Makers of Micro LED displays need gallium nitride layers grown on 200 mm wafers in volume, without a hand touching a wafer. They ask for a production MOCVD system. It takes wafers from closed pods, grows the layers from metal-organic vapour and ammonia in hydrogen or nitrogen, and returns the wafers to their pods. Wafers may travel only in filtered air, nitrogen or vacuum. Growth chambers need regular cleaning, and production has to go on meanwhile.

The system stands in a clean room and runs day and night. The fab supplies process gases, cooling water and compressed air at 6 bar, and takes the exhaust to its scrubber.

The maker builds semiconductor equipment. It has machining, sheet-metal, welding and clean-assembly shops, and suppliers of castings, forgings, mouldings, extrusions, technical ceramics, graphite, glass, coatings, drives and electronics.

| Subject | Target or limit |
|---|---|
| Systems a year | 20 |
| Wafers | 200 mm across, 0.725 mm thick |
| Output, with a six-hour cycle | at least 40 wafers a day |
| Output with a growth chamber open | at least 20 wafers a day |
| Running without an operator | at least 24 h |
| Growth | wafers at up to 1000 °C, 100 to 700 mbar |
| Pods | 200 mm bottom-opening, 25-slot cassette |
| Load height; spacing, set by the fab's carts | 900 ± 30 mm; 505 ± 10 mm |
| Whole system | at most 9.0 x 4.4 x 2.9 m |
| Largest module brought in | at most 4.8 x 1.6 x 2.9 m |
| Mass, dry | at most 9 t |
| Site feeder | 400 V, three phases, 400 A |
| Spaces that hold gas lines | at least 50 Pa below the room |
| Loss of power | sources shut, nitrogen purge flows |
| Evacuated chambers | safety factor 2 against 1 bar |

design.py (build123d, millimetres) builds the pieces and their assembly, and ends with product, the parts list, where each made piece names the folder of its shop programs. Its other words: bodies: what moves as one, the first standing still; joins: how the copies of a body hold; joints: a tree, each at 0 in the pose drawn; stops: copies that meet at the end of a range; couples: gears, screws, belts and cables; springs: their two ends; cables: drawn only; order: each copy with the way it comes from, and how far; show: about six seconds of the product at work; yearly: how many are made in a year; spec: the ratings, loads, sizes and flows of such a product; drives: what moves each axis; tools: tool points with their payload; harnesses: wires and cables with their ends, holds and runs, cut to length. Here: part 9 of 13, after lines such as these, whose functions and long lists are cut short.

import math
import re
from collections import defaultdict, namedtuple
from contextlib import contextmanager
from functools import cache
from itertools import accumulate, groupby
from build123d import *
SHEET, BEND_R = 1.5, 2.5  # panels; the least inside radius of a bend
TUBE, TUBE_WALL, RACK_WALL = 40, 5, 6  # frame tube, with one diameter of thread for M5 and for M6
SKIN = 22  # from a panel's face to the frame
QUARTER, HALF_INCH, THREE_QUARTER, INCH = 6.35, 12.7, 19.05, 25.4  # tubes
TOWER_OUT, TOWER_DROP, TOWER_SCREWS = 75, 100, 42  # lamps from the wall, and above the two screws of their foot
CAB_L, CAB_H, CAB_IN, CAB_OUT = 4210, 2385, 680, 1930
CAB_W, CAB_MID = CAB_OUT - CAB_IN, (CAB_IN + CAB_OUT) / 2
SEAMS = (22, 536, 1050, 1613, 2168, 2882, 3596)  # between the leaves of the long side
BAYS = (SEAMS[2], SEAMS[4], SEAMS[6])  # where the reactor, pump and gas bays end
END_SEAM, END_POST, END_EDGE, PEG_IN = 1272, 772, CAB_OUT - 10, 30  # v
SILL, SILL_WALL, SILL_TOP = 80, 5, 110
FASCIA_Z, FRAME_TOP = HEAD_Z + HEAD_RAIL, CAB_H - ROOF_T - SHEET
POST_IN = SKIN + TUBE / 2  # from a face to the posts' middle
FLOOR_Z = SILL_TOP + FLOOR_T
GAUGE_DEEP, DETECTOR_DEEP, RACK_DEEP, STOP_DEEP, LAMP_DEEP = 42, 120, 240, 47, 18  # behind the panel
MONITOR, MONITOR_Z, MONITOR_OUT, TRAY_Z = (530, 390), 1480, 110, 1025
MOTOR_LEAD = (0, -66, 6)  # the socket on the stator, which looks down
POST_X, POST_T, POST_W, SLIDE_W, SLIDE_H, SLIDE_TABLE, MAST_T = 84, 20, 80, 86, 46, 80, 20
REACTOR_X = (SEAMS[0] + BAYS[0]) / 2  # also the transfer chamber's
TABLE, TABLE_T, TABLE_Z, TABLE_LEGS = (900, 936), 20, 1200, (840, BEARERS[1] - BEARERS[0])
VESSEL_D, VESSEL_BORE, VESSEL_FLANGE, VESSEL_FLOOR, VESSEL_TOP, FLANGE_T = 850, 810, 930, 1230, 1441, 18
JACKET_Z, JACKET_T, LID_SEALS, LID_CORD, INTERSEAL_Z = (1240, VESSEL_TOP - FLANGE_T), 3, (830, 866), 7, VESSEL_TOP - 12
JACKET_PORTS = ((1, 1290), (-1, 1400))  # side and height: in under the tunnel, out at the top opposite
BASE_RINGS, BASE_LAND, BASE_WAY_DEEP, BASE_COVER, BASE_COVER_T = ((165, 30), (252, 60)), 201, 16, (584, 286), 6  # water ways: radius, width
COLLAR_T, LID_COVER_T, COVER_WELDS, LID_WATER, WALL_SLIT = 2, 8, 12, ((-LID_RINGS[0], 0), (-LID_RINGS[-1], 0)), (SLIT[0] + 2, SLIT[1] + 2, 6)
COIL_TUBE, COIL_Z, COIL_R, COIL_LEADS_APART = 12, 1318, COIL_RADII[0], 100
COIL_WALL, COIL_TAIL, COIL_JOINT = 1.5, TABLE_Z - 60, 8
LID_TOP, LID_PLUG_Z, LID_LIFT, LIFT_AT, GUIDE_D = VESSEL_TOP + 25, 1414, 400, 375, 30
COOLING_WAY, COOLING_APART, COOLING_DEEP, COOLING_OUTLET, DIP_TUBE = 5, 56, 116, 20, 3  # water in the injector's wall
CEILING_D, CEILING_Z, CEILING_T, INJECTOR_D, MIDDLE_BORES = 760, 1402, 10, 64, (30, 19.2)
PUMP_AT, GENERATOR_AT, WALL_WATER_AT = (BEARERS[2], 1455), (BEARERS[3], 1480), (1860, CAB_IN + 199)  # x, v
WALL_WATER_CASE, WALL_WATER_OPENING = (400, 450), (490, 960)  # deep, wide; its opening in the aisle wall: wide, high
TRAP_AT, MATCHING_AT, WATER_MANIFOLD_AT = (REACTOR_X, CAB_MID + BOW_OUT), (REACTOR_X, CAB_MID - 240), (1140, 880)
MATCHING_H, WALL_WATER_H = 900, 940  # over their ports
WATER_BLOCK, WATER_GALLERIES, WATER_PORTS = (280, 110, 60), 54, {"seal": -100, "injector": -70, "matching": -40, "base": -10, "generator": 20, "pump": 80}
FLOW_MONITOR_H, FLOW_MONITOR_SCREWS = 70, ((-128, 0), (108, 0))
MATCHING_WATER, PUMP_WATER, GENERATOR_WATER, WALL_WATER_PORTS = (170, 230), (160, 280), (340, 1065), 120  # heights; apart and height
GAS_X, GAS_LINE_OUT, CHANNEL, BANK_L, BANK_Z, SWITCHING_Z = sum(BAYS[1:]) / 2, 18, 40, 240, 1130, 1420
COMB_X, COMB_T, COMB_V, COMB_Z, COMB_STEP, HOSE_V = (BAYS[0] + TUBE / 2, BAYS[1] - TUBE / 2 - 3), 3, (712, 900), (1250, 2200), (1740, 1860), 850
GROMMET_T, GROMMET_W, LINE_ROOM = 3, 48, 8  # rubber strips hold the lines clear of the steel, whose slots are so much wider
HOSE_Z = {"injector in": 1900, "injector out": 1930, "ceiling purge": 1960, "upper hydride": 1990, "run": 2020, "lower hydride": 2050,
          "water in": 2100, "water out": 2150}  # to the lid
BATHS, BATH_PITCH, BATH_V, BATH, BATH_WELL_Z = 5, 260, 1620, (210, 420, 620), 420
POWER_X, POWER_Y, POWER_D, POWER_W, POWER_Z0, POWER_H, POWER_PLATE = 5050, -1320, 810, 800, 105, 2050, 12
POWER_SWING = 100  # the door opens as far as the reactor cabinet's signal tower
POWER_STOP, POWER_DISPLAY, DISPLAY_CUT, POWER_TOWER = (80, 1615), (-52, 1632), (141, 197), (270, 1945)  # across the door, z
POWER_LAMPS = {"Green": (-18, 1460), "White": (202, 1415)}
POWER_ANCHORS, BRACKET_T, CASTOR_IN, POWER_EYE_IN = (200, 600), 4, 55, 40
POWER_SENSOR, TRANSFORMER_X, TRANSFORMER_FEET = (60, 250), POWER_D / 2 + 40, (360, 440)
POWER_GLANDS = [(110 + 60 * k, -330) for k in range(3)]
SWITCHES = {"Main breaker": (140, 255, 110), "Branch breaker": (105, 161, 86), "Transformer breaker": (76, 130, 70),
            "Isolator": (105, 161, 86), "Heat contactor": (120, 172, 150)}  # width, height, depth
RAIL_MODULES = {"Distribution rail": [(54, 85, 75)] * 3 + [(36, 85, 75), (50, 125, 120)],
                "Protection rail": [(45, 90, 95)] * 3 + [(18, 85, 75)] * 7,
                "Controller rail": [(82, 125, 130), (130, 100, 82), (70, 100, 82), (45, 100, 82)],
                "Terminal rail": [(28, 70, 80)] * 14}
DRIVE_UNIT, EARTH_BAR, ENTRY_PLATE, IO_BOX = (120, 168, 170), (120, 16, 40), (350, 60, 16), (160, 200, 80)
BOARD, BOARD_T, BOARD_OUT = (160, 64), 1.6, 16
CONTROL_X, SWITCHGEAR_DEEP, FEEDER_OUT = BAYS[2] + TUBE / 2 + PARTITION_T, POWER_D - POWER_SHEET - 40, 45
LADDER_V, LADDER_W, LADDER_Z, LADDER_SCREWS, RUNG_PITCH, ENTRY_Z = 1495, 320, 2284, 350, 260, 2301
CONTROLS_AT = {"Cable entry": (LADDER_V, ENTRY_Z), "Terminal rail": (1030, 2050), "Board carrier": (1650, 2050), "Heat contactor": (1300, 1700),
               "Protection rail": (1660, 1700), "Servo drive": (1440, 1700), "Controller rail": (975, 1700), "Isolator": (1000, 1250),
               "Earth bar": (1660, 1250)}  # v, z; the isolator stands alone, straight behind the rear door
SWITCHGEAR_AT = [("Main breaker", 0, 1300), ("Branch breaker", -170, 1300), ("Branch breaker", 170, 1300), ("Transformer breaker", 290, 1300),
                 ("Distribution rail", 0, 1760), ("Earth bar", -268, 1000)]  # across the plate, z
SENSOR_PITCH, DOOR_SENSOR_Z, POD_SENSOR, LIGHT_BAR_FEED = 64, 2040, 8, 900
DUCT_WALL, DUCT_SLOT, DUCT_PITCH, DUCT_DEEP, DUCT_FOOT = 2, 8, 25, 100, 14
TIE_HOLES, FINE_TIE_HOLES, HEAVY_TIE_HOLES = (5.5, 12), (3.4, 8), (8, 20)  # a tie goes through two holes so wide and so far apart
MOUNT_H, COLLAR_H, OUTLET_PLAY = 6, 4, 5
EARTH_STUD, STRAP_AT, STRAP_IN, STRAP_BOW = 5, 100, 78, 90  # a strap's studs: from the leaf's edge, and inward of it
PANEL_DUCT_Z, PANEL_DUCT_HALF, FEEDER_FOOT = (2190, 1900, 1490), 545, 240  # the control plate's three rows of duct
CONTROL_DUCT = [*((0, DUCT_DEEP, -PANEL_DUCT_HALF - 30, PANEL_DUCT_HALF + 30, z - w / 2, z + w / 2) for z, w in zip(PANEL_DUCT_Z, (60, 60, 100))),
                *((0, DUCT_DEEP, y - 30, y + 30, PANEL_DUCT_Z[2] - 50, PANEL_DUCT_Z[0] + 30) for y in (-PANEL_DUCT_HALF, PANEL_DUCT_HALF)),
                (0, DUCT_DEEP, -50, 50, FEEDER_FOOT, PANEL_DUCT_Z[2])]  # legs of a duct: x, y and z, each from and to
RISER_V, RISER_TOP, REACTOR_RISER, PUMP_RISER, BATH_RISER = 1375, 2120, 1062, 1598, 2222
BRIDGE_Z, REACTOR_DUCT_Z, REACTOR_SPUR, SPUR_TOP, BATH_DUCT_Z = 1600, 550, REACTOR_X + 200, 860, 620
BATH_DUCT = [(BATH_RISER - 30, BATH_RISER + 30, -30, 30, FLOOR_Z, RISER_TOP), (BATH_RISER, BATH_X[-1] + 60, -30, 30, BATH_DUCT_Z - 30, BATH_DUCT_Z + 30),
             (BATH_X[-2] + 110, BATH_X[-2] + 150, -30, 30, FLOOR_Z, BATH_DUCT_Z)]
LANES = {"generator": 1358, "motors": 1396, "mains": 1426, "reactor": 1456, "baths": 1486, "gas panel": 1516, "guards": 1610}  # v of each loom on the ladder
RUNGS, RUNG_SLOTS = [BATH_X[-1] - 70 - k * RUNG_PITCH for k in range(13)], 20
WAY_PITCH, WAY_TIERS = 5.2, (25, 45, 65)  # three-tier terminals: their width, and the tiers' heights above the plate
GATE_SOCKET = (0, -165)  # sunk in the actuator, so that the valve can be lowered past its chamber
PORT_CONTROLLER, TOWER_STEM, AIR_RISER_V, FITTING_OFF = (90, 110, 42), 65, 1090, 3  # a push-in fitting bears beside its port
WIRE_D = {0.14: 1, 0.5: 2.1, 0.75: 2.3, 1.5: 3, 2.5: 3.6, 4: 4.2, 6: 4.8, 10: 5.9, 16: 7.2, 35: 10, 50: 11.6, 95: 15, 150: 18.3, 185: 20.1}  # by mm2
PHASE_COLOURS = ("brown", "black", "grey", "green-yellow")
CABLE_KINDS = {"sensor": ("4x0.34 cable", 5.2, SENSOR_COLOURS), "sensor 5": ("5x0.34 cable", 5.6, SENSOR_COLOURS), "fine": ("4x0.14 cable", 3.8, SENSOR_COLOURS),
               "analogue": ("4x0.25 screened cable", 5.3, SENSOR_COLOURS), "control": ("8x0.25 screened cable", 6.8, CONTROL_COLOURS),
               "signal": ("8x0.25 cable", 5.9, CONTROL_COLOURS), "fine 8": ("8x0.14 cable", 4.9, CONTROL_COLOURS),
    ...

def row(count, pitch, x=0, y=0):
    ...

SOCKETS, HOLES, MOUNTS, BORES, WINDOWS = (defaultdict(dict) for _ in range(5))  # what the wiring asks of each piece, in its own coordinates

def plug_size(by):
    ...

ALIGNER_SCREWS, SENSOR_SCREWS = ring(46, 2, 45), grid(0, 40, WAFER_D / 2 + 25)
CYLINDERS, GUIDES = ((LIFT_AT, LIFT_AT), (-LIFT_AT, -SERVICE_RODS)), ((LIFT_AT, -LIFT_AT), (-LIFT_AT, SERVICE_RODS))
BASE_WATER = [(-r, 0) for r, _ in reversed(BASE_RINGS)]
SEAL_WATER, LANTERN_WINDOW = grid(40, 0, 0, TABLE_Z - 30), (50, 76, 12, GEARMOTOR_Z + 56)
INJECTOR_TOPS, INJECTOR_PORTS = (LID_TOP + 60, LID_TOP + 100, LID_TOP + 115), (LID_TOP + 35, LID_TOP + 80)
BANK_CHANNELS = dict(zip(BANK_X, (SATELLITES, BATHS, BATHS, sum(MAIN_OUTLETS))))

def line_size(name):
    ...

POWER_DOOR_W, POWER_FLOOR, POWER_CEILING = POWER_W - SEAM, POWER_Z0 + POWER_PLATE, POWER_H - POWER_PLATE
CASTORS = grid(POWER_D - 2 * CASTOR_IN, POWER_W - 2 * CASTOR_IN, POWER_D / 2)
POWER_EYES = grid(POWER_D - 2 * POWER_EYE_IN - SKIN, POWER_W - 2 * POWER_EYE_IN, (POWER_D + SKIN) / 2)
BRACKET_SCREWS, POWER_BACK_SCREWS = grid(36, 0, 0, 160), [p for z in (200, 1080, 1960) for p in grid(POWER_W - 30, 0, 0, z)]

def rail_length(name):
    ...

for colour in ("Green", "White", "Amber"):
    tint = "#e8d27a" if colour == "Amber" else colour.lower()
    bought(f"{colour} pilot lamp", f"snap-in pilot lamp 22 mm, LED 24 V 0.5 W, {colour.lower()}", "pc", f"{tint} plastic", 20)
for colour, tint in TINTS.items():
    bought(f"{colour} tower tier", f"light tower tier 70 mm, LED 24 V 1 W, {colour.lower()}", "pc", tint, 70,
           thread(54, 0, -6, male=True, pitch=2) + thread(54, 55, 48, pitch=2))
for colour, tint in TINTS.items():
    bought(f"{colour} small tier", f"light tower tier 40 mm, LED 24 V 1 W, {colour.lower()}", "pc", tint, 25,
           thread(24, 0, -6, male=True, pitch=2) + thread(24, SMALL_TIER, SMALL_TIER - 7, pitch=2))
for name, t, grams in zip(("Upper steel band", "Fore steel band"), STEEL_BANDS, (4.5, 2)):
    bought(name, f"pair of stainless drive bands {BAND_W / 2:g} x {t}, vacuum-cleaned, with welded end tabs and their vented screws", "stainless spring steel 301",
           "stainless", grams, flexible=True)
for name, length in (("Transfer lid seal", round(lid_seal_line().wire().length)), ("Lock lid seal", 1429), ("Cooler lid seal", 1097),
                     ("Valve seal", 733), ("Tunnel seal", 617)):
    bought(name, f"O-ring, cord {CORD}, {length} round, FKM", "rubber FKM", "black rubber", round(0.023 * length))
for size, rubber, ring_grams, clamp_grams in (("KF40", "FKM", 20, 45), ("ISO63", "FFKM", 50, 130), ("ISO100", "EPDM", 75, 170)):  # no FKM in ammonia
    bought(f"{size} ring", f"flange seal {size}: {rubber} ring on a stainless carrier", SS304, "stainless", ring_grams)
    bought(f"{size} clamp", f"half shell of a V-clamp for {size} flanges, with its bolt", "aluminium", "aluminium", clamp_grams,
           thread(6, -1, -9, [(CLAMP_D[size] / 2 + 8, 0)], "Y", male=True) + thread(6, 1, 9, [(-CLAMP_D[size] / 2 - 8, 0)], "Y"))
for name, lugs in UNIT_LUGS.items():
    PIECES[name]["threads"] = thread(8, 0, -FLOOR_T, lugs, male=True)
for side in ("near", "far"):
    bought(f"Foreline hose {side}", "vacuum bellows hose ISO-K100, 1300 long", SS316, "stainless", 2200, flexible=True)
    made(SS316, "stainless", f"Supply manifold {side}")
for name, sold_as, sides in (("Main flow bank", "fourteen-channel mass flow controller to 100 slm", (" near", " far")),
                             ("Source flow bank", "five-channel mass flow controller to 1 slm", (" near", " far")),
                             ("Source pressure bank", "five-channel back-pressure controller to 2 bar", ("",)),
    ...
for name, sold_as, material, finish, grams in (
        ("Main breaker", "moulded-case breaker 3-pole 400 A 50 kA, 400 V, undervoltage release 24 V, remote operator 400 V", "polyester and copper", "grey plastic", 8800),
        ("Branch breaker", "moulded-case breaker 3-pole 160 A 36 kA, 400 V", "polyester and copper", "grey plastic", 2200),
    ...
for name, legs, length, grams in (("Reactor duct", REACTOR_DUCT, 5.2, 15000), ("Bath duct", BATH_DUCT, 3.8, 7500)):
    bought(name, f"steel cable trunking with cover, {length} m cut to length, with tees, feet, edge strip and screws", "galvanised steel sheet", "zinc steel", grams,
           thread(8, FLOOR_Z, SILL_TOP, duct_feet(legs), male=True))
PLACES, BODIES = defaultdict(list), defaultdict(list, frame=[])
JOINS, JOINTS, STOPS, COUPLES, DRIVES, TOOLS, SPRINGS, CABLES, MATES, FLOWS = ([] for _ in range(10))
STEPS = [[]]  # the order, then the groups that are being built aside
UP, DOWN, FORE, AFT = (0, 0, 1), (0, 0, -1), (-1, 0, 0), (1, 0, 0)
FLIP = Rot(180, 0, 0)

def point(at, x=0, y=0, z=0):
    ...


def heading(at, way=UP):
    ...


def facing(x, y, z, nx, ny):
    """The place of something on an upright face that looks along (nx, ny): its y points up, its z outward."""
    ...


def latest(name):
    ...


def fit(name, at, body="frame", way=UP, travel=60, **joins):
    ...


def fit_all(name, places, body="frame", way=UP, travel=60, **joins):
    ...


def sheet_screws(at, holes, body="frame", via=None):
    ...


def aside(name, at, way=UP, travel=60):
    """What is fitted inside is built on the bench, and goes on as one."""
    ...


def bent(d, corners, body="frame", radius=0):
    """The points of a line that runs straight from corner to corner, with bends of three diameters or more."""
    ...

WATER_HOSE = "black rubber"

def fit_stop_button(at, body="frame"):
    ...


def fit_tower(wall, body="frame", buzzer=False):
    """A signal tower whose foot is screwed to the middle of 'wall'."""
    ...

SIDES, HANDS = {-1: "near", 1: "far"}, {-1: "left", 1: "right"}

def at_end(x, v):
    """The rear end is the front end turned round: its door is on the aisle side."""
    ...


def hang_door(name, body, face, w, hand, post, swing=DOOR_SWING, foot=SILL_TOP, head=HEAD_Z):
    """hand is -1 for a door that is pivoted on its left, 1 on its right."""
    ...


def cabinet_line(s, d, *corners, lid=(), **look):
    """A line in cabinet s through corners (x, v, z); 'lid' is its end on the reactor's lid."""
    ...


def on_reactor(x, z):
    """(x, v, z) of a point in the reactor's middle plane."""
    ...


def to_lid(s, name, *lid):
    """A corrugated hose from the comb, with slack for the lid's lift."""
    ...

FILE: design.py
def pipe_water(s):
    """The fab's water cools six watched branches and the wall water unit, whose own loop runs through the jacket, then the lid."""
    (x0, v0), top, middle = WATER_MANIFOLD_AT, FLOOR_Z + WATER_BLOCK[2], FLOOR_Z + WATER_BLOCK[2] / 2
    fit("Water flow monitor", Pos(x0, s * (v0 - WATER_GALLERIES / 2), top), way=[(0, 0, 30), (120, 0, 0), (0, -500 * s, 0)])
    for k, side in enumerate((1, -1)):  # supply, return
        v = v0 + side * WATER_GALLERIES / 2

        def rise(name, z):
            return (x0 + WATER_PORTS[name], v, top + k * FLOW_MONITOR_H), (x0 + WATER_PORTS[name], v, z)

        cabinet_line(s, INCH, (x0 + WATER_BLOCK[0] / 2, v, middle), (1420, v, middle), (1560, v, FLOOR_Z + 100), (WALL_WATER_AT[0] - 240, v, FLOOR_Z + 100), finish=WATER_HOSE)
        for name, (x, face), (apart, z), deep in (("pump", PUMP_AT, PUMP_WATER, 420), ("generator", GENERATOR_AT, GENERATOR_WATER, 370)):
            x, z = x - side * apart / 2, FLOOR_Z + z
            cabinet_line(s, THREE_QUARTER, *rise(name, z), *[(x, v, z)] * (x - x0 > 200), (x, face - deep - 50, z), (x, face - deep, z))
        x, z = x0 + WATER_PORTS["matching"], FLOOR_Z + MATCHING_WATER[k]
        cabinet_line(s, THREE_QUARTER, *rise("matching", z), (x, CAB_MID, z), on_reactor(0, z), (REACTOR_X, MATCHING_AT[1] + 170, z))
        (y, z), x, lane = SEAL_WATER[k], x0 + WATER_PORTS["seal"] + 14 * k, CAB_MID - 240 + 20 * k
        cabinet_line(s, 8, *rise("seal", z), (x, v + 50, z), (x, lane, z), (REACTOR_X + y, lane, z), (REACTOR_X + y, CAB_MID - 62, z))
        lead = (REACTOR_X + side * COIL_LEADS_APART / 2, CAB_MID - COIL_R)
        cabinet_line(s, 20, (*lead, FLOOR_Z + MATCHING_H), (*lead, COIL_TAIL), finish=WATER_HOSE)  # water-cooled lead, 800 A
        (port, _), x, lane, beside, z = BASE_WATER[k], x0 + WATER_PORTS["base"], CAB_MID - 60 - 30 * k, REACTOR_X + 155 - 30 * k, 970 + 30 * k
        cabinet_line(s, THREE_QUARTER, *rise("base", z), (x, lane, z), (beside, lane, z), (beside, CAB_MID - port, z), on_reactor(port, z),
                     on_reactor(port, TABLE_Z - BASE_COVER_T))
        name, x, z = ("injector in", "injector out")[k], 1120 + 30 * k, 1550 - 150 * k
        cabinet_line(s, line_size(name), *rise("injector", z), (x, HOSE_V, z + 100), (x, HOSE_V, HOSE_Z[name]), (COMB_X[0], HOSE_V, HOSE_Z[name]))
    (x, v), top, ((_, low), (_, high)), wall = WALL_WATER_AT, FLOOR_Z + WALL_WATER_H, JACKET_PORTS, VESSEL_D / 2 + JACKET_T
    out, back, outer, inner = x - WALL_WATER_PORTS / 2, x + WALL_WATER_PORTS / 2, CAB_MID + wall + 95, CAB_MID - wall - 80
    cabinet_line(s, INCH, (out, v, top), (out, v, low), (1420, 940, low), (1000, 940, low), (800, inner, low), (REACTOR_X, inner, low), on_reactor(wall, low))
    cabinet_line(s, INCH, on_reactor(-wall, high), (REACTOR_X, outer, high), (1420, outer, high), (1420, HOSE_V, high), (1420, HOSE_V, HOSE_Z["water in"]),
                 (COMB_X[0], HOSE_V, HOSE_Z["water in"]))
    cabinet_line(s, INCH, (back, v, top), (back, v, 1700), (back, HOSE_V, 1900), (back, HOSE_V, HOSE_Z["water out"]), (COMB_X[0], HOSE_V, HOSE_Z["water out"]))
    for name, (x, _) in zip(("water in", "water out"), LID_WATER):
        to_lid(s, name, on_reactor(x, LID_TOP + 180), on_reactor(x, LID_TOP + LID_COVER_T))
    top, outlet = INJECTOR_TOPS[0], INJECTOR_TOPS[0] - COOLING_OUTLET  # the injector's two wells lie in series, under the full supply pressure
    first, second = ((REACTOR_X + side * COOLING_APART / 2, CAB_MID) for side in (1, -1))
    to_lid(s, "injector in", (*first, top + 110), (*first, top))
    to_lid(s, "injector out", *stepped((REACTOR_X - INJECTOR_D / 2, CAB_MID, outlet), ("x", REACTOR_X - 90), ("z", top + 110))[::-1])
    link = stepped((REACTOR_X + INJECTOR_D / 2, CAB_MID, outlet), ("x", REACTOR_X + 55), ("y", CAB_MID + 50), ("x", second[0]), ("z", top + 20), ("y", CAB_MID), ("z", top))
    for d, way in ((COOLING_WAY, link), *((DIP_TUBE, [(*well, top), (*well, top - COOLING_DEEP + 2)]) for well in (first, second))):
        CABLES.append({"d": d, "finish": "stainless", "through": bent(d, in_cabinet(s, way), f"{SIDES[s]} lid")})


def build_power_cabinet():
    at, face, body = Pos(POWER_X, POWER_Y), facing(POWER_X, POWER_Y, 0, -1, 0), "power door"
    base = fit("Power base", at * Pos(0, 0, POWER_Z0))
    fit_all("Levelling castor", [at * Pos(*p) for p in CASTORS], way=DOWN, travel=20)
    sides = [fit(f"Power side {side}", at, weld=base) for side in SIDES.values()]
    fit("Power roof", at * Pos(0, 0, POWER_CEILING), weld=sides)
    leaf = hang_door("Power door", body, face, POWER_DOOR_W, 1, sides[1], POWER_SWING, POWER_FLOOR, POWER_CEILING)
    fit("Power display", face * Pos(*POWER_DISPLAY), body, snap=leaf)
    fit_stop_button(face * Pos(*POWER_STOP), body)
    for colour, p in POWER_LAMPS.items():
        fit(f"{colour} pilot lamp", face * Pos(*p), body, snap=leaf)
    fit_tower(face * Pos(*POWER_TOWER), body)
    fit("Door sensor", at * Pos(*POWER_SENSOR, POWER_CEILING) * Rot(0, 180, 0), way=[(0, 0, 40), (-800, 0, 0)])
    fit("Transformer", at * Pos(TRANSFORMER_X, 0, POWER_FLOOR), way=[(0, 0, 20), (700, 0, 0)])
    with aside("switchgear", at, AFT, 200):
        fit("Switchgear plate", at, way=FORE, weld=fit("Power back", at))
        fit_switchgear()
    fit_all("Power gland", [at * Pos(*p, POWER_H) for p in POWER_GLANDS], travel=20)
    wire_power_cabinet()
    sheet_screws(at * facing(POWER_D, 0, 0, 1, 0), POWER_BACK_SCREWS)
    fit_all("Eye bolt", [at * Pos(*p, POWER_H) for p in POWER_EYES], travel=25)
    for x in POWER_ANCHORS:
        wall = at * facing(x, -POWER_W / 2, 0, 0, -1)
        fit("Floor bracket", wall)
        sheet_screws(wall * Pos(0, 0, 4), BRACKET_SCREWS)


def stepped(start, *moves):
    """The corners of a way along the axes; a move such as ("z", 900) says how far it goes."""
    corners = [tuple(start)]
    for axis, to in moves:
        corner = tuple(to if name == axis else c for name, c in zip("xyz", corners[-1]))
        corners += [corner] * (corner != corners[-1])
    return corners


def in_cabinet(s, corners):
    return [(x, s * v, z) for x, v, z in corners]


def fit_switchgear():
    """On its plate, before the back goes on."""
    for name, u, z in SWITCHGEAR_AT:
        fit(name, SWITCHGEAR_FACE * Pos(u, z), travel=20)


# ---------------------------------------------------------------- wiring: the sockets and terminals of the bought units
X, Y, Z, NX, NY, NZ = (1, 0, 0), (0, 1, 0), (0, 0, 1), (-1, 0, 0), (0, -1, 0), (0, 0, -1)


def socket(unit, name, by, at, out, row=None, poles=0, pitch=0):
    """In the unit's own coordinates. Terminals stand in a block, with so many poles at this pitch."""
    SOCKETS[unit][name] = by, at, out, row, poles, pitch


for k in (-1, 1):  # units that serve in either cabinet can be wired from either side
    along, across = (k, 0, 0), (0, k, 0)
    socket("Induction generator", f"output {k}", "ferrule", (250, 225 * k, 300), across, X, 2, 30)
    socket("Matching unit", f"input {k}", "ferrule", (0, 170 * k, 300), across, X, 2, 30)
    socket("Process pump", f"supply {k}", "M23 6", (305, 200 * k, 350), across)
    socket("Process pump", f"control {k}", "M12 4", (305, 200 * k, 410), across)
    socket("Wall water unit", f"supply {k}", "M23 6", (-150, WALL_WATER_CASE[1] / 2 * k, 710), across)
    socket("Wall water unit", f"control {k}", "M12 5", (-150, WALL_WATER_CASE[1] / 2 * k, 780), across)
    socket("Gas monitor", f"supply {k}", "C13", (-150 * k, -45, -RACK_DEEP), NZ, X)
    socket("Gas monitor", f"alarm {k}", "M12 4", (-60 * k, -45, -RACK_DEEP), NZ)
    socket("Lid cylinder", f"side {k}", "M17 8", (30 * k, 0, -LID_LIFT - 230), along)
    socket("Throttle valve", f"side {k}", "M12 5", (-45 * k, 122, 0), (-k, 0, 0))
    socket("Optical head", f"side {k}", "M12 8", (0, 25 * k, 130), across)
    socket("Pilot terminal", f"side {k}", "M12 8", (75 * k, 24, 17), along)
    socket("Key switch", f"side {k}", "screw", (-6 * k, 0, -13), (-k, 0, 0), Y, 2, 4)
    for bank, count in BANK_CHANNELS.items():
        socket(bank, f"bus {k}", "M12 5", (k * (count - 1) * CHANNEL / 2, 0, 135), Z)
        socket(bank, f"supply {k}", "M12 power 4", (k * (count - 3) * CHANNEL / 2, 0, 135), Z)
for bank in ("Main flow bank", "Source flow bank"):
    SOCKETS[f"{bank} near"] = SOCKETS[f"{bank} far"] = SOCKETS[bank]
socket("Induction generator", "supply", "ferrule", (150, 0, 1240), Z, X, 4, 35)
socket("Induction generator", "control", "M12 8", (0, 0, 1240), Z)
socket("Disc gearmotor", "motor", "M17 8", (0, 0, -220), NZ)
socket("Source bath", "supply", "C13", (BATH[1] / 2 - 10, 0, BATH[2] + 80), X, Y)
socket("Reactor gauge", "signal", "M12 4", (0, 0, -125), NZ)
socket("Light pipe", "signal", "M12 8", (0, 0, -70), NZ)
socket("Shutter drive", "motor", "M12 8", (-17.5, 0, -152), NX)
socket("Interspace monitor", "signal", "M12 8", (60, 0, -60), X)
socket("Water flow monitor", "signal", "M12 8", (FLOW_MONITOR_SCREWS[0][0] + 10, 0, 40), NX)
socket("Twin door sensor", "signal", "M12 4", (0, 0, 20), Z)
socket("Door sensor", "signal", "M12 4", (-12, 0, 12), NX)
socket("Extraction gauge", "signal", "M12 4", (0, 0, -GAUGE_DEEP), NZ)
for unit in ("Gas detector", "Flow indicator", "Moisture meter"):
    socket(unit, "signal", "M12 5", (0, 33, -DETECTOR_DEEP), NZ)
socket("Stop button", "contacts", "screw", (0, 0, COLLAR_H - STOP_DEEP), NZ, X, 4, 5)
for colour in ("Green", "White", "Amber"):
    socket(f"{colour} pilot lamp", "lamp", "screw", (0, 0, -LAMP_DEEP), NZ, X, 2, 7)
socket("Tower foot", "lamps", "M12 8", (-TOWER_STEM, 0, -TOWER_DROP), NX)
socket("Small tower pole", "lamps", "M8 6", (-TUBE - SHEET, 0, 0), NX)
socket("Power display", "supply", "M12 8", (40, 30, -40), NZ)
socket("Power display", "lamps", "M12 4", (0, -70, -40), NZ)
socket("Power display", "tower", "M12 8", (40, 70, -40), NZ)
for k, name in enumerate(("track", "lift", "turn", "reach")):
    socket("Robot controller", f"front {name}", "M17 8", (-87, 35 * k - 110, 400), NX)
for k, (name, by) in enumerate((("front supply", "M12 power 3"), ("aligner", "M17 8"), ("front bus", "RJ45"), ("front stop", "M12 4"))):
    socket("Robot controller", name, by, (-87, 30 * k + 25, 400), NX, Y)
for name, by, y, z in (("vacuum turn", "M17 8", -90, 470), ("vacuum reach", "Micro-Fit 2x4", 120, 450), ("vacuum lift", "M17 8", -45, 435),
                       ("pump", "M12 power 3", 115, 135), ("pilots", "M12 8", 85, 115)):
    socket("Robot controller", name, by, (87, y, z), X, Y)
for name, by, x in (("site supply", "M40 6", -40), ("site bus", "RJ45", 25), ("site stop", "M12 4", 60)):
    socket("Robot controller", name, by, (x, -160, 200), NY, X)
socket("Robot controller", "lock", "D-sub 25", (-40, 130, 800), Z, X)
socket("Robot controller", "chamber", "D-sub 25", (40, 10, 800), Z, X)
socket("Scroll pump", "supply", "C13", (150, -100, 135), NY, X)
socket("Slit valve", "switches", "M12 4", (*GATE_SOCKET, 2 + COLLAR_H), NZ)
socket("Vacuum gauge", "signal", "M12 4", (-21, 0, -45), NX)
socket("Vent valve", "coil", "M12 4", (38, 0, -43), NZ)
socket("Torque motor stator", "motor", "Micro-Fit 2x4", MOTOR_LEAD, NZ, X)
socket("Vacuum lift actuator", "motor", "M17 8", (0, -241, 14), NY)
socket("Front lift actuator", "motor", "M17 8", (SLIDE_W / 2 + 40, 70, 0), NZ)
socket("Track motor coil", "motor", "lead", (32, -73, 26), NY)
socket("Aligner motor", "motor", "M17 8", (20, 0, -62), X)
socket("Edge sensor", "signal", "M8 4", (SENSOR_SCREWS[0][0] + 12, 0, 50), X)
for name, y in (("supply", -250), ("onward", 250)):
    socket("Fan filter unit", name, "M12 power 3", (210, y, 285), Z)
for k, (name, by) in enumerate((("supply", "M12 power 3"), ("bus", "RJ45"), ("stop", "M12 4"), ("door", "M12 4"), *((f"port {n}", "M12 5") for n in (1, 2, 3)))):
    socket("Front end box", name, by, (6 + 30 * (k % 4), -IO_BOX[1] / 2, 58 - 34 * (k // 4)), NY, X)
socket("Front end box", "fans", "M12 power 3", (126, -IO_BOX[1] / 2, 16), NY)
socket("Front end box", "fascia", "D-sub 25", (66, 70, IO_BOX[2]), Z, X)
socket("Front end box", "console", "M12 8", (66, 35, IO_BOX[2]), Z)
socket("Front end box", "edge", "M8 4", (IO_BOX[0] - 14, 70, 20), X)
socket("Pod lift actuator", "bus", "M12 5", (0, -50 - PORT_CONTROLLER[1], 30), NY)
socket("Pod lift actuator", "deck", "Micro-Fit 2x8", (-PORT_CONTROLLER[0] / 2, -90, 12), NX, Y)
socket("Pod lift actuator", "tray", "Micro-Fit 2x7", (PORT_CONTROLLER[0] / 2, -70, 12), X, Y)
socket("Pod latch motor", "motor", "M8 6", (0, -18.5, 45), NY)
socket("Pod sensor", "signal", "M8 4", (0, 0, -50), NZ)
socket("Port keypad", "keys", "lead", (12, -2, 0), NY)
socket("Mapping sensor", "signal", "lead", (0, 0, 0), NZ)
socket("Hold down case", "motor", "lead", (0, 0, 0), NZ)
socket("Monitor", "signal", "M12 8", (-27, -30, 60 - MONITOR[1] / 2), NZ)
socket("Monitor", "keyboard", "USB-A", (-27, -60, 60 - MONITOR[1] / 2), NZ, Y)
socket("Keyboard", "lead", "lead", (-90, -31, 3), NX)


# ---------------------------------------------------------------- wiring: how a harness is written down
HARNESSES, DUCTS = [], {}
EARTH, POWER_NET = "green-yellow", r"(^|_)(24V|0V|L\d|[UVW]|[AB][+-]|M[+-]|SOURCES)$"
ANGLED, DRESSED_MOST = 0.6, 480  # the share of its length at which an angled plug turns; the longest run that keeps the shape a hand gives it
THREADED = {"fitted_in_place": True}  # the wires are threaded first, and get their housing afterward
SPIRAL = {"cover": "spiral"}  # from a duct's outlet on
Hold = namedtuple("Hold", "how copy normal name holes", defaults=(None,))


def tie(copy, normal, name=None, holes=None):
    """A tie through two holes that the piece gets for it. The way is given on the piece's face, and 'normal' points off it."""
    return Hold("tie", copy, normal, name, holes)


def laced(copy, normal, name=None):
    """A tie round a bar, or through holes that the piece has anyway."""
    return Hold("lacing", copy, normal, name)


def mount(copy, normal, name=None):
    """A tie on a mount of a bought unit."""
    return Hold("mount", copy, normal, name)


def stuck(copy, normal, name=None):
    """A self-adhesive base, for a light cable that stands still on a face that can't be pierced."""
    return Hold("base", copy, normal, name)


def gland(copy, normal=(0, 0, 0), name=None):
    return Hold("gland", copy, normal, name)


def fork(name, normal=(0, 0, 0)):
    return Hold("fork", None, normal, name)


def kind_and_place(copy):
    name, number = copy.rsplit("-", 1)
    return name, PLACES[name][int(number) - 1]


def in_piece(copy, at, *ways):
    """A point and directions of the product, in a copy's own coordinates."""
    back = kind_and_place(copy)[1].inverse()
    return tuple(round(c, 1) + 0 for c in point(back, *at)), *(tuple(round(c) for c in heading(back, way)) for way in ways)


def add_duct(copy, legs):
    at = kind_and_place(copy)[1]
    DUCTS[copy] = [[sorted(pair) for pair in zip(point(at, *leg[::2]), point(at, *leg[1::2]))] for leg in legs]
    return copy


def within(legs, p, margin=0):
    return any(all(low - margin <= c <= high + margin for c, (low, high) in zip(p, leg)) for leg in legs)


def bends(corners, radius):
    """Seven points on each bend of a way whose corners are rounded to this radius, or to what its straights allow."""
    points = []
    for k, (a, b, c) in enumerate(zip(corners, corners[1:], corners[2:]), 1):
        before, after = math.dist(a, b), math.dist(b, c)
        turn = math.acos(max(-1, min(1, sum((q - p) * (r - q) for p, q, r in zip(a, b, c)) / before / after)))
        back = min(radius * math.tan(min(turn, 3) / 2), before / (1 + (k > 1)), after / (1 + (k < len(corners) - 2)))
        weight = math.cos(turn / 2)
        for t in (n / 6 for n in range(7)):
            u, v, w = (1 - t) ** 2, 2 * weight * t * (1 - t), t**2
            points.append([q + back * (u * (p - q) / before + w * (r - q) / after) / (u + v + w) for p, q, r in zip(a, b, c)])
    return [corners[0], *points, corners[-1]]


def paced(points, pace=4):
    steps = [(a, b, math.ceil(math.dist(a, b) / pace)) for a, b in zip(points, points[1:])]
    return [*([p + (q - p) * k / n for p, q in zip(a, b)] for a, b, n in steps for k in range(n)), points[-1]]


def guides(points, apart):
    """Where the fitter leads a springy cable: at the start, middle and end of each bend."""
    kept = points[:1]
    for p in [p for k, p in enumerate(points[1:-1]) if k % 7 % 3 == 0]:
        if min(math.dist(p, kept[-1]), math.dist(p, points[-1])) > apart:
            kept.append([round(c, 1) for c in p])
    return kept[1:]


def eased(way, radius):
    """A way without the steps that are too small to be bent to this radius."""
    for k in range(len(way) - 1):
        a, b, c, d = (Vector(way[min(max(n, 0), len(way) - 1)]) for n in range(k - 1, k + 3))
        at_end, doubles_back = k in (0, len(way) - 2), (b - a).dot(d - c) < -0.5 * (b - a).length * (d - c).length
        if len(way) > 2 and not doubles_back and (c - b).length < (6 if at_end else radius):
            drop = k + 1 if k == 0 or not at_end and 2 * k + 2 < len(way) else k
            return eased(way[:drop] + way[drop + 1 :], radius)
    return way


def notch(copy, points, d, plug):
    """Gives a duct an outlet, wide enough for the plugs, wherever a bundle on these points meets its wall."""
    legs, room, half = DUCTS[copy], d / 2 + DUCT_WALL, max(d, plug) / 2 + OUTLET_PLAY

    def at_wall(p):
        return within(legs, p, room) and not all(within(legs, [c + side * room * (j == k) for j, c in enumerate(p)]) for k in range(3) for side in (-1, 1))

    for group in [list(group) for cut, group in groupby(points, at_wall) if cut]:
        corners = [in_piece(copy, [pick(c) + side * half for c in zip(*group)])[0] for pick, side in ((min, -1), (max, 1))]
        WINDOWS[kind_and_place(copy)[0]][tuple(round(c) for pair in zip(*corners) for c in sorted(pair))] = None


def last_copies(name, count):
    return [f"{name}-{len(PLACES[name]) - k}" for k in reversed(range(count))]


def opposite(way):
    return tuple(-c for c in way)


def last_put():
    return STEPS[-1][-1]["put"][-1]


class Loom:
    """One harness, laid after the last step of the order so far. Its ways are given in the place 'frame'; in a reactor cabinet, s is the side and y stands for v."""

    def __init__(self, name, s=1, frame=Pos(), after=None):
        self.name, self.s, self.frame, self.after = name, s, frame, after or last_put()
        self.ends, self.starts, self.holds, self.runs, self.wires, self.cables, self.cores = {}, {}, {}, [], [], [], []

    def __enter__(self):
        return self

    def spot(self, p):
        """A point of the loom, in the product."""
        return [round(c, 2) + 0 for c in point(self.frame, p[0], self.s * p[1], p[2])]

    def way(self, p):
        return [round(c, 3) + 0 for c in heading(self.frame, (p[0], self.s * p[1], p[2]))]

    def end(self, name, on, by, at, out, row=None, exit=None, pins=None, **more):
        ways = {key: self.way(way) for key, way in (("out", out), ("row", row), ("exit", exit)) if way}
        self.ends[name] = {**({"on": on} if on else {}), "by": by, "at": self.spot(at), **ways, **more}
        if pins:
            self.ends[name]["pins"] = {str(pin): self.spot(p) for pin, p in pins.items()}
        long, thick, _ = plug_size(by)
        high, aside = (ANGLED * long, thick / 2) if exit else (long, 0)
        self.starts[name] = [c + w * high + e * aside for c, w, e in zip(at, out, exit or out)], exit or out
        return name

    def plug(self, name, copy, socket=None, **more):
        """An end at one of the SOCKETS of a bought unit."""
        kind, place = kind_and_place(copy)
        by, at, out, row_way, poles, pitch = SOCKETS[kind][socket or next(iter(SOCKETS[kind]))]
        place, mouth = self.frame.inverse() * place, [c + w * COLLAR_H * (by != "lead") for c, w in zip(at, out)]
        places = [point(place, *mouth), *(heading(place, way) for way in (out, row_way) if way)]
        return self.end(name, copy, by, *((x, self.s * y, z) for x, y, z in places), **({"pitch": pitch} if poles else {}), **more)

    def stud(self, name, copy, at, out, normal, size=EARTH_STUD, pierce=True):
        """A ring lug on metal that is masked from the paint. Its screw or stud, toothed washer and nut come with the wire and aren't drawn"""
        if pierce:
            HOLES[kind_and_place(copy)[0]][(size, *in_piece(copy, self.spot(at), self.way(normal)))] = None
        self.end(name, copy, f"ring M{size}", at, out, normal)
        self.starts[name] = [c + n * size * 0.7 for c, n in zip(self.at(name), normal)], out
        return name

    def coupling(self, name, poles, at, out, row, mates, body="frame", **more):
        """One half of an inline pair."""
        return self.end(name, None, f"JST SM {poles}", at, out, row, body=body, mates=mates, **more)

    def at(self, name):
        return self.starts[name][0] if name in self.starts else self.holds[name][1]

    def lay(self, start, *moves, **more):
        """Runs from an end or a hold: moves such as ("z", 900), points and holds; last the end, reached along its own axis.
        A number is the slack of the run in which it stands, where that crosses a joint; a dictionary holds further words for that run.
        """
        corners, words = [self.at(start)], dict(more)
        for move in moves:
            if isinstance(move, str):
                goal, out = self.starts[move] if move in self.starts else self.holds[move][1:]
                for k in sorted(range(3), key=lambda k: abs(out[k])):
                    corners.append([goal[k] if j == k else c for j, c in enumerate(corners[-1])])
            elif isinstance(move, (int, float, dict)):
                words.update(move if isinstance(move, dict) else {"slack": move})
            elif not isinstance(move, Hold):
                corners.append([move[1] if axis == move[0] else c for axis, c in zip("xyz", corners[-1])] if len(move) == 2 else list(move))
            corners = [b for a, b in zip([None, *corners], corners) if not a or math.dist(a, b) > 0.01]
            if isinstance(move, (str, Hold)):
                name = move if isinstance(move, str) else move.name or f"{move.how} {len(self.holds) + 1}"
                if isinstance(move, Hold):
                    self.holds[name] = move, corners[-1], list((Vector(corners[-1]) - Vector(corners[-2])).normalized())
                self.runs.append((start, name, corners, words))
                start, corners, words = name, corners[-1:], dict(more)

    def comb(self, names, level, start):
        """A trunk toward the aisle in a duct at level = (x, z), from the end or hold 'start', with a branch to each of these ends."""
        x, z = level
        for name in names:
            (out, v, _), way = self.at(name), [("z", z), (x, self.at(start)[1] - 30, z)] * (start in self.ends)
            if name != names[-1] and (way or self.at(start)[1] - v > 85):  # ends that stand close share a breakout
                self.lay(start, *way, ("y", min(v + 55, self.at(start)[1] - 30 - 20 * len(way))), fork(f"to {name}"))
                start = f"to {name}"
            self.lay(start, (x, (self.at(start)[1] + 2 * v) / 3 + 15, z), (out, v, z), name) if abs(out - x) > 25 else self.lay(start, (out, v, z), name)

    def wire(self, net, a, b, mm2, colour, amps=0):
        self.wires.append([net, a, b, f"{mm2} mm2 {colour}", amps])
        self.cores.append((a.split(".")[0], b.split(".")[0], WIRE_D[mm2], 2.5, True))

    def phases(self, net, a, b, mm2, amps, count=3):
        for k in range(1, count + 1):
            self.wire(f"{net}{k}", f"{a}.{k}", f"{b}.{k}", mm2, PHASE_COLOURS[k - 1], amps)

    def cable(self, kind, a, b, nets="", amps=0.05, pins=None):
        """nets: those of b's pins from 1 on, with - for a pin that is left free; pins: those of a, if they are others. Supply cores carry 'amps'."""
        words, d, colours = CABLE_KINDS[kind]
        used = [(k, net) for k, net in enumerate(nets.split()) if net != "-"]
        cores = [[net, str(pins[n] if pins else k + 1), str(k + 1), colours[k], 0 if net in ("PE", "SCREEN") else amps if re.search(POWER_NET, net) else min(amps, 0.05)]
                 for n, (k, net) in enumerate(used)]
        self.cables.append({"kind": words, "d": d, "from": a, "to": b, **({"cores": cores} if cores else {} if "hose" in words else {"amps": amps})})
        self.cores.append((a, b, d, 5.5 if "screened" in words else 3.5, d < 6 and bool(cores) and not re.search("screened|robot", words)))

    def bundles(self):
        """For each run: its diameter, the radius that it is bent to, whether it keeps the shape that a hand gives it, and how many wires and cables it has."""
        paths = {self.runs[0][0]: set()}
        while len(paths) <= len(self.runs):
            for k, (a, b, _, _) in enumerate(self.runs):
                if (a in paths) != (b in paths):
                    paths[b if a in paths else a] = paths[a if a in paths else b] | {k}
        for k in range(len(self.runs)):
            ds, radii, soft = zip(*sorted((d, d * bend, soft) for a, b, d, bend, soft in self.cores if k in paths[a] ^ paths[b]))
            yield ds[0] if len(ds) == 1 else max(1.2 * math.hypot(*ds), sum(ds[-2:])), max(radii), all(soft), len(ds)

    def write_hold(self, name, d):
        """Lifts the hold off its face by half the bundle, and gives its piece the holes, mount or bore."""
        (how, copy, normal, _, holes), face, along = self.holds[name]
        lifted = [c + n * (d / 2 + 0.5 + MOUNT_H * (how == "mount")) for c, n in zip(face, normal)]
        kind, at, face, normal, along = copy and kind_and_place(copy)[0], self.spot(lifted), self.spot(face), self.way(normal), self.way(along)
        if how == "tie":
            size, apart = holes or (HEAVY_TIE_HOLES if d > 25 else TIE_HOLES)
            for side in (-1, 1):
                HOLES[kind][(size, *in_piece(copy, Vector(face) + Vector(normal).cross(Vector(along)) * side * apart / 2, normal))] = None
        elif how == "mount":
            MOUNTS[kind][in_piece(copy, face, [abs(c) for c in along], normal)] = None
        elif how == "gland":
            BORES[kind][in_piece(copy, at)[0][:2]] = math.ceil(d + 0.3)
        words = {"fork": {}, "base": {"by": "tape", "on": copy}, "gland": {"by": copy}}.get(how, {"tie": copy})
        return lifted, {**words, "at": at, "along": along}

    def lift_corners(self, corners, ends, lifted):
        """The corners of a run that lie on the face of one of its two holds are lifted with that hold."""
        way = [list(p) for p in corners]
        for name, nearest in zip(ends, (range(len(way) - 1), range(len(way) - 1, 0, -1))):
            (_, _, normal, *_), face, _ = self.holds.get(name, (fork(name), None, None))
            for k in nearest if any(normal) else ():
                if abs(sum(n * (c - f) for n, c, f in zip(normal, corners[k], face))) > 0.01:
                    break
                way[k] = [up if n else c for c, up, n in zip(way[k], lifted[name], normal)]
        return [self.spot(p) for p in way]

    def __exit__(self, error, *_):
        if error:
            return
        bundles, runs, lifted, holds = list(self.bundles()), [], {}, {}
        plug = max(28 if end.get("by") == "C13" else plug_size(end.get("by", "ferrule"))[1] for end in self.ends.values())
        for name in self.holds:
            lifted[name], holds[name] = self.write_hold(name, max(d for run, (d, *_) in zip(self.runs, bundles) if name in run[:2]))
        for (a, b, corners, words), (d, radius, soft, count) in zip(self.runs, bundles):
            way, slack = eased(self.lift_corners(corners, (a, b), lifted), 0.8 * radius), words.pop("slack", None)
            rounded = bends(way, words.pop("radius", 1.1 * radius))
            points = paced(rounded)
            length = sum(map(math.dist, points, points[1:]))
            for copy, legs in DUCTS.items():
                notch(copy, points, d, plug)
                if sum(within(legs, p) for p in points) > 0.55 * len(points):
                    words.update({"in": copy, "dressed": True})
            if soft and slack is None and length < DRESSED_MOST:
                words.setdefault("dressed", True)
            if count > 3 and length > 200 and "in" not in words:
                words.setdefault("cover", "ties")
            if slack is None:  # a straight run gets less, and a short one none: it would buckle
                slack = min((2 + length / 100) / (1 + (len(way) == 2)), length**3 / (20 * radius) ** 2)
            free = 0 if words.get("dressed") else round(length + slack, 1 if length < 100 else None)
            runs.append({"via": [a, free, *(guides(rounded, 0.6 * radius) if free else way[1:-1]), b], **words})
        HARNESSES.append({"name": self.name, "after": self.after, "ends": self.ends, "holds": holds, "runs": runs, "wires": self.wires, "cables": self.cables})


# ---------------------------------------------------------------- wiring: a reactor cabinet
BUS = "SCREEN 24V 0V CAN_H CAN_L"  # DeviceNet; the gas panel's line and the throttle's meet on the terminal strip, and end in resistors
PLC_MODULES = {"supply": -122.5, "CPU": -16.5, "digital": 83.5, "analogue": 141}  # from the rail's middle
BOARD_TERMINALS = [(-72, 2), *((17.78 * k - 55.08, 3) for k in range(6)), (55, 4)]  # the interlock board's J1 to J8: first pole, and poles
STRIP_GROUPS = {"site 230 V": (0, 10), "site link": (4, WAY_PITCH), "control bay": (7, WAY_PITCH), "mains": (12, 6.2), "baths": (18, WAY_PITCH),
                "gas panel": (25, WAY_PITCH), "reactor": (32, WAY_PITCH), "guards": (55, WAY_PITCH)}  # first column, and the width of its terminals

TOWER_NETS, LIKE_PLUGS = "0V BLUE GREEN AMBER RED", "coding pins, and numbered sleeves"


def servo(name, brake=True):
    """One cable a motor: phases, earth, brake, and the pair that feeds and reads its encoder."""
    return " ".join(net if net in ("PE", "-") else f"{name}_{net}" for net in ("U", "V", "W", "PE", *(("BRAKE+", "BRAKE-") if brake else "--"), "DATA+", "DATA-"))


def fit_trunking(s, name, legs, way):
    """A duct that leads down from the ladder."""
    add_duct(fit(name, Pos(0, s * RISER_V), way=way), legs)


def fit_controls(s):
    """The control bay's plate with its ducts, the ladder, and the doors' switches."""
    places, inside = {name: facing(CONTROL_X, s * v, z, 1, 0) for name, (v, z) in CONTROLS_AT.items()}, SKIN + TUBE
    fit_trunking(s, "Bath duct", BATH_DUCT, UP)
    add_duct(fit("Control duct", Pos(CONTROL_X, s * CAB_MID), way=AFT, travel=20), CONTROL_DUCT)
    devices = {name: fit(name, at * Rot(0, 0, 90 - 90 * s), travel=DUCT_DEEP + 40) for name, at in places.items()}
    fit("Interlock board", places["Board carrier"] * Pos(0, 0, BOARD_OUT), travel=20, snap=devices["Board carrier"])
    ladder = fit("Cable ladder", Pos(0, s * LADDER_V, FRAME_TOP - TUBE) * FLIP, way=[(0, 0, 10), (-BAYS[2] - 50, 0, 0)])
    add_duct(ladder, [(POST_IN + TUBE, CONTROL_X + 40, -LADDER_W / 2 - SHEET, LADDER_W / 2 + SHEET, -20, FRAME_TOP - TUBE - LADDER_Z + 4)])
    fit("Ladder grommet", facing(COMB_X[1] - GROMMET_T * (s > 0), 0, 0, s, 0), way=[(0, 0, -10 * s), (0, -250, 0), (-1300, 0, 0)], glue=latest("Gas bay partition"))
    fit("Head strip", facing(BAYS[2] + TUBE / 2, s * CAB_MID, 0, 1, 0), way=(0, 1, 0), glue=latest("Top tie"))
    for x in SEAMS[1::2]:
        fit("Twin door sensor", facing(x, s * (CAB_OUT - inside), DOOR_SENSOR_Z, 0, -s))
    fit("Twin door sensor", facing(inside, s * END_SEAM, DOOR_SENSOR_Z, 1, 0))
    fit("Twin door sensor", facing(CAB_L - inside, s * at_end(CAB_L, END_SEAM), DOOR_SENSOR_Z, -1, 0))


def terminal(w, name, device, across, side, out=FEEDER_OUT, by="ferrule", pitch=6, **more):
    """An end on the top (side 1) or the underside of a device on the control plate."""
    v, z = CONTROLS_AT[device]
    return w.end(name, latest(device), by, (CONTROL_X + out, v + across, z + side * half_height(device, across)), (0, 0, side), Y,
                 **({"pitch": pitch} if by == "ferrule" else {}), **more)


def half_height(device, across):
    modules = RAIL_MODULES.get(device, ())
    halves = {**{name: size[1] / 2 for name, size in SWITCHES.items()}, "Servo drive": DRIVE_UNIT[1] / 2, "Earth bar": EARTH_BAR[1] / 2}
    return halves.get(device) or next(h / 2 for (_, h, _), end in zip(modules, accumulate(w for w, _, _ in modules)) if end > across + rail_length(device) / 2)


class Strip:
    """The terminal strip. Field cables come from above, each loom to a group of its own, and the panel's wires from below.
    Ways of one net are bridged, and each cable's 24 V leaves by a fuse terminal: 10 A for the gas panel, 4 A for the bus, 2 A for the others.
    """

    def __init__(self, s):
        self.s, self.nets, self.groups = s, {}, {}

    def land(self, w, group, loads):
        """loads: for each end of the loom, the kind of its cable, the nets of its pins and its current."""
        first = len(WAY_TIERS) * STRIP_GROUPS[group][0] + 1
        self.groups[group] = []
        for name, (kind, nets, amps) in loads.items():
            used = [net for net in nets.split() if net != "-"]
            ways = [first + len(self.groups[group]) + k for k in range(len(used))]
            self.groups[group] += ways
            self.nets.update(zip(ways, used))
            w.cable(kind, "strip", name, nets, amps, ways)
        return self.end(w, "strip", group, 1, self.groups[group])

    def end(self, w, name, group, side, ways):
        (v, z), (column, pitch) = CONTROLS_AT["Terminal rail"], STRIP_GROUPS[group]
        start, level = v - rail_length("Terminal rail") / 2 + (column + 1) * WAY_PITCH, z + side * half_height("Terminal rail", 0)
        pins = {way: (CONTROL_X + WAY_TIERS[(way - 1) % 3], start + ((way - 1) // 3 - column) * pitch, level) for way in self.groups[group]}
        middle = round((start + max(p[1] for p in pins.values())) / 2)
        return w.end(name, latest("Terminal rail"), "ferrule", (CONTROL_X + WAY_TIERS[1], middle, level), (0, 0, side), Y, pins={way: pins[way] for way in ways})

    def way(self, net, group=None):
        """The first way of a net, as an end and its pin."""
        return next(f"{name}.{way}" for name, ways in self.groups.items() for way in ways if self.nets[way] == net and group in (None, name))


def onto_ladder(w, lane, last, depth=0, name="ladder"):
    """From the terminal strip along the top duct, through the entry plate, and along the ladder to the rung at x = last; tied on every second rung."""
    level, x = PANEL_DUCT_Z[0] + depth, CONTROL_X + DUCT_DEEP - 22
    w.lay("strip", ("z", level), ("y", LANES[lane] - 110), (x, LANES[lane], level), *through_entry())
    over_rungs(w, "entry", last, name)


def through_entry():
    return ("z", ENTRY_Z), ("x", CONTROL_X + ENTRY_PLATE[2] / 2), gland(latest("Cable entry"), name="entry")


def over_rungs(w, start, last, name):
    ladder, (x, v, _) = latest("Cable ladder"), w.at(start)
    moves = [("x", x - 40), (x - 120, v, LADDER_Z)] if start == "entry" else []
    rungs = [rung for k, rung in enumerate(RUNGS) if last < rung < x - 50 and k % 2 == 0 and rung > last + 50]
    for stop in sorted([*rungs, *[COMB_X[1] - GROMMET_T / 2] * (last < COMB_X[1] < x)], reverse=True):
        moves += [("x", stop), laced(ladder, Z) if stop in rungs else gland(latest("Ladder grommet"), Z)]
    w.lay(start, *moves, ("x", last), laced(ladder, Z, name) if last in RUNGS else fork(name, Z))


def into_riser(x, v):
    """Down between two rungs, and sideways to a riser's mouth."""
    return ("x", x), ("z", LADDER_Z - 64), (x, v, RISER_TOP)


def wire_heat(s):
    """400 V: the feeder from the floor to the isolator, on to the heat contactor and the generator, and from that to the matching unit."""
    side, pole, low, x = SIDES[s], SWITCHES["Isolator"][0] / 3, PANEL_DUCT_Z[2], CONTROL_X + DUCT_DEEP / 2
    floor, earth_v = latest("Cabinet floor"), CONTROLS_AT["Earth bar"][0]
    with Loom(f"{side} feeder", s) as w:
        w.end("site", None, "open", (x, CAB_MID, SILL_TOP - 40), Z)
        terminal(w, "isolator", "Isolator", 0, -1, DUCT_DEEP / 2, pitch=pole)
        terminal(w, "earth", "Earth bar", -50, 1, 22)
        w.lay("site", ("z", 960), fork("parting"), ("z", 1040), "isolator")
        w.lay("parting", ("z", low - 25), (CONTROL_X + 22, earth_v - 50, low - 25), "earth")
        w.phases("L", "site", "isolator", 95, 153)
        w.wire("PE", "site.4", "earth.1", 50, EARTH)
    with Loom(f"{side} frame earth", s) as w:
        terminal(w, "bar", "Earth bar", 30, 1, 22)
        w.stud("frame", floor, (CONTROL_X + 22, CAB_MID + 190, FLOOR_Z), NY, Z, 8)
        w.lay("bar", ("z", low - 38), ("y", CAB_MID + 32), ("z", FLOOR_Z + 6), "frame")
        w.wire("PE", "bar.1", "frame.1", 50, EARTH)
    with Loom(f"{side} heat feed", s) as w:
        terminal(w, "isolator", "Isolator", 0, 1, 68, pitch=pole)
        terminal(w, "contactor", "Heat contactor", 0, -1, 68, pitch=SWITCHES["Heat contactor"][0] / 3)
        w.lay("isolator", ("z", low), "contactor")
        w.phases("MAIN_L", "isolator", "contactor", 95, 125)
    with Loom(f"{side} generator feed", s) as w:
        front, lane = CONTROL_X + DUCT_DEEP + MOUNT_H + 20, LANES["generator"]
        terminal(w, "contactor", "Heat contactor", 0, 1, front - CONTROL_X, pitch=SWITCHES["Heat contactor"][0] / 3)
        terminal(w, "earth", "Earth bar", 50, 1, 22)
        w.plug("generator", latest("Induction generator"), "supply")
        v = w.at("contactor")[1]
        w.lay("contactor", ("z", 1850), (CONTROL_X + DUCT_DEEP, v, 1870), ("z", PANEL_DUCT_Z[1]), mount(latest("Control duct"), X), (front, v, 1960), ("z", 2060), fork("parting"),
              (front, v, 2130), (CONTROL_X + DUCT_DEEP, v, 2150), ("z", PANEL_DUCT_Z[0]), mount(latest("Control duct"), X), (front, lane, ENTRY_Z), *through_entry())
        w.lay("earth", ("z", low), ("y", CAB_MID + PANEL_DUCT_HALF), ("z", PANEL_DUCT_Z[1]), ("y", v + 60), ("z", 1975), (front, v, 2020), "parting")
        over_rungs(w, "entry", RUNGS[6], "ladder")
        w.lay("ladder", *into_riser(PUMP_RISER + 22, lane - 20), ("z", 1580), fork("outlet"), ("z", 1490), {"cover": "braid", "dressed": True}, "generator")
        w.phases("HEAT_L", "contactor", "generator", 95, 125)
        w.wire("PE", "earth.1", "generator.4", 50, EARTH)
    with Loom(f"{side} coil feed", s) as w:  # a twisted pair of litz wires for 20 kHz, along the floor and apart from all else
        w.plug("generator", latest("Induction generator"), f"output {-s}")
        w.plug("matching", latest("Matching unit"), f"input {s}")
        x, lane = PUMP_RISER - 10, 1035
        w.lay("generator", ("x", x), ("z", FLOOR_Z + 110), (x, 1160, FLOOR_Z), ("y", 1100), tie(floor, Z), ("y", lane), ("x", 1010), tie(floor, Z), ("x", 880), tie(floor, Z),
              ("x", 800), (790, *w.at("matching")[1:]), "matching")
        for k in (1, 2):
            w.wire(f"RF{k}", f"generator.{k}", f"matching.{k}", 50, "orange silicone", 105)


def wire_motors(s):
    """One screened cable a motor, with brake and encoder, unbroken from the drive."""
    duct, floor, cylinders = latest("Control duct"), latest("Cabinet floor"), last_copies("Lid cylinder", 2)
    with Loom(f"{SIDES[s]} motors", s) as w:
        v, face, lane = CONTROLS_AT["Servo drive"][0], CONTROL_X + DUCT_DEEP, LANES["motors"]
        for k, (name, motor) in enumerate((("disc", latest("Disc gearmotor")), ("lid 1", cylinders[0]), ("lid 2", cylinders[1]))):
            terminal(w, f"axis {k + 1}", "Servo drive", 40 * (k - 1), 1, 130, "M17 8", keyed=LIKE_PLUGS)
            beyond = point(kind_and_place(motor)[1])[0] < REACTOR_X - 100  # its cable comes along the floor
            w.plug(name, motor, None if name == "disc" else f"side {1 if CYLINDERS[k - 1][0] < 0 else -1}", keyed=LIKE_PLUGS, **{"exit": NZ} if beyond else {})
            w.cable("servo", f"axis {k + 1}", name, servo(name.upper().replace(" ", ""), name != "disc"), 2.6)
        w.lay("axis 2", (face + 30, v, 1990), fork("fan"), (face + 30, v, 2060), (face, v, 2130), ("z", PANEL_DUCT_Z[0]), mount(duct, X), (face + 20, lane, ENTRY_Z), *through_entry())
        for k in (1, 3):
            w.lay(f"axis {k}", ("z", 1870), (face + 30, v, 1960), "fan")
        over_rungs(w, "entry", RUNGS[6], "ladder")
        x, v, z = PUMP_RISER - 25, RISER_V - 13, REACTOR_DUCT_Z
        spots = sorted(("disc", "lid 1", "lid 2"), key=lambda name: -w.at(name)[0])
        w.lay("ladder", ("x", x), (x, v, RISER_TOP - 100), ("z", BRIDGE_Z), ("x", REACTOR_RISER), ("z", z + 150), fork("foot"))
        w.lay("foot", ("z", z), ("x", REACTOR_SPUR + 80), fork("middle"), ("x", REACTOR_X + 100), (REACTOR_X, CAB_MID, z - 10), "disc")
        x, _, level = w.at(spots[0])
        w.lay("foot", ("z", level), (x, v + math.copysign(90, w.at(spots[0])[1] - v), level), spots[0])
        (x, far, _), lane = w.at(spots[2]), CAB_MID + 10
        w.lay("middle", ("x", REACTOR_SPUR), ("z", FLOOR_Z + 70), (REACTOR_X + 100, lane, FLOOR_Z), ("x", REACTOR_X + 20), tie(floor, Z), ("x", REACTOR_X - 200), tie(floor, Z), ("x", x),
              ("y", far + math.copysign(90, lane - far)), tie(floor, Z), spots[2])
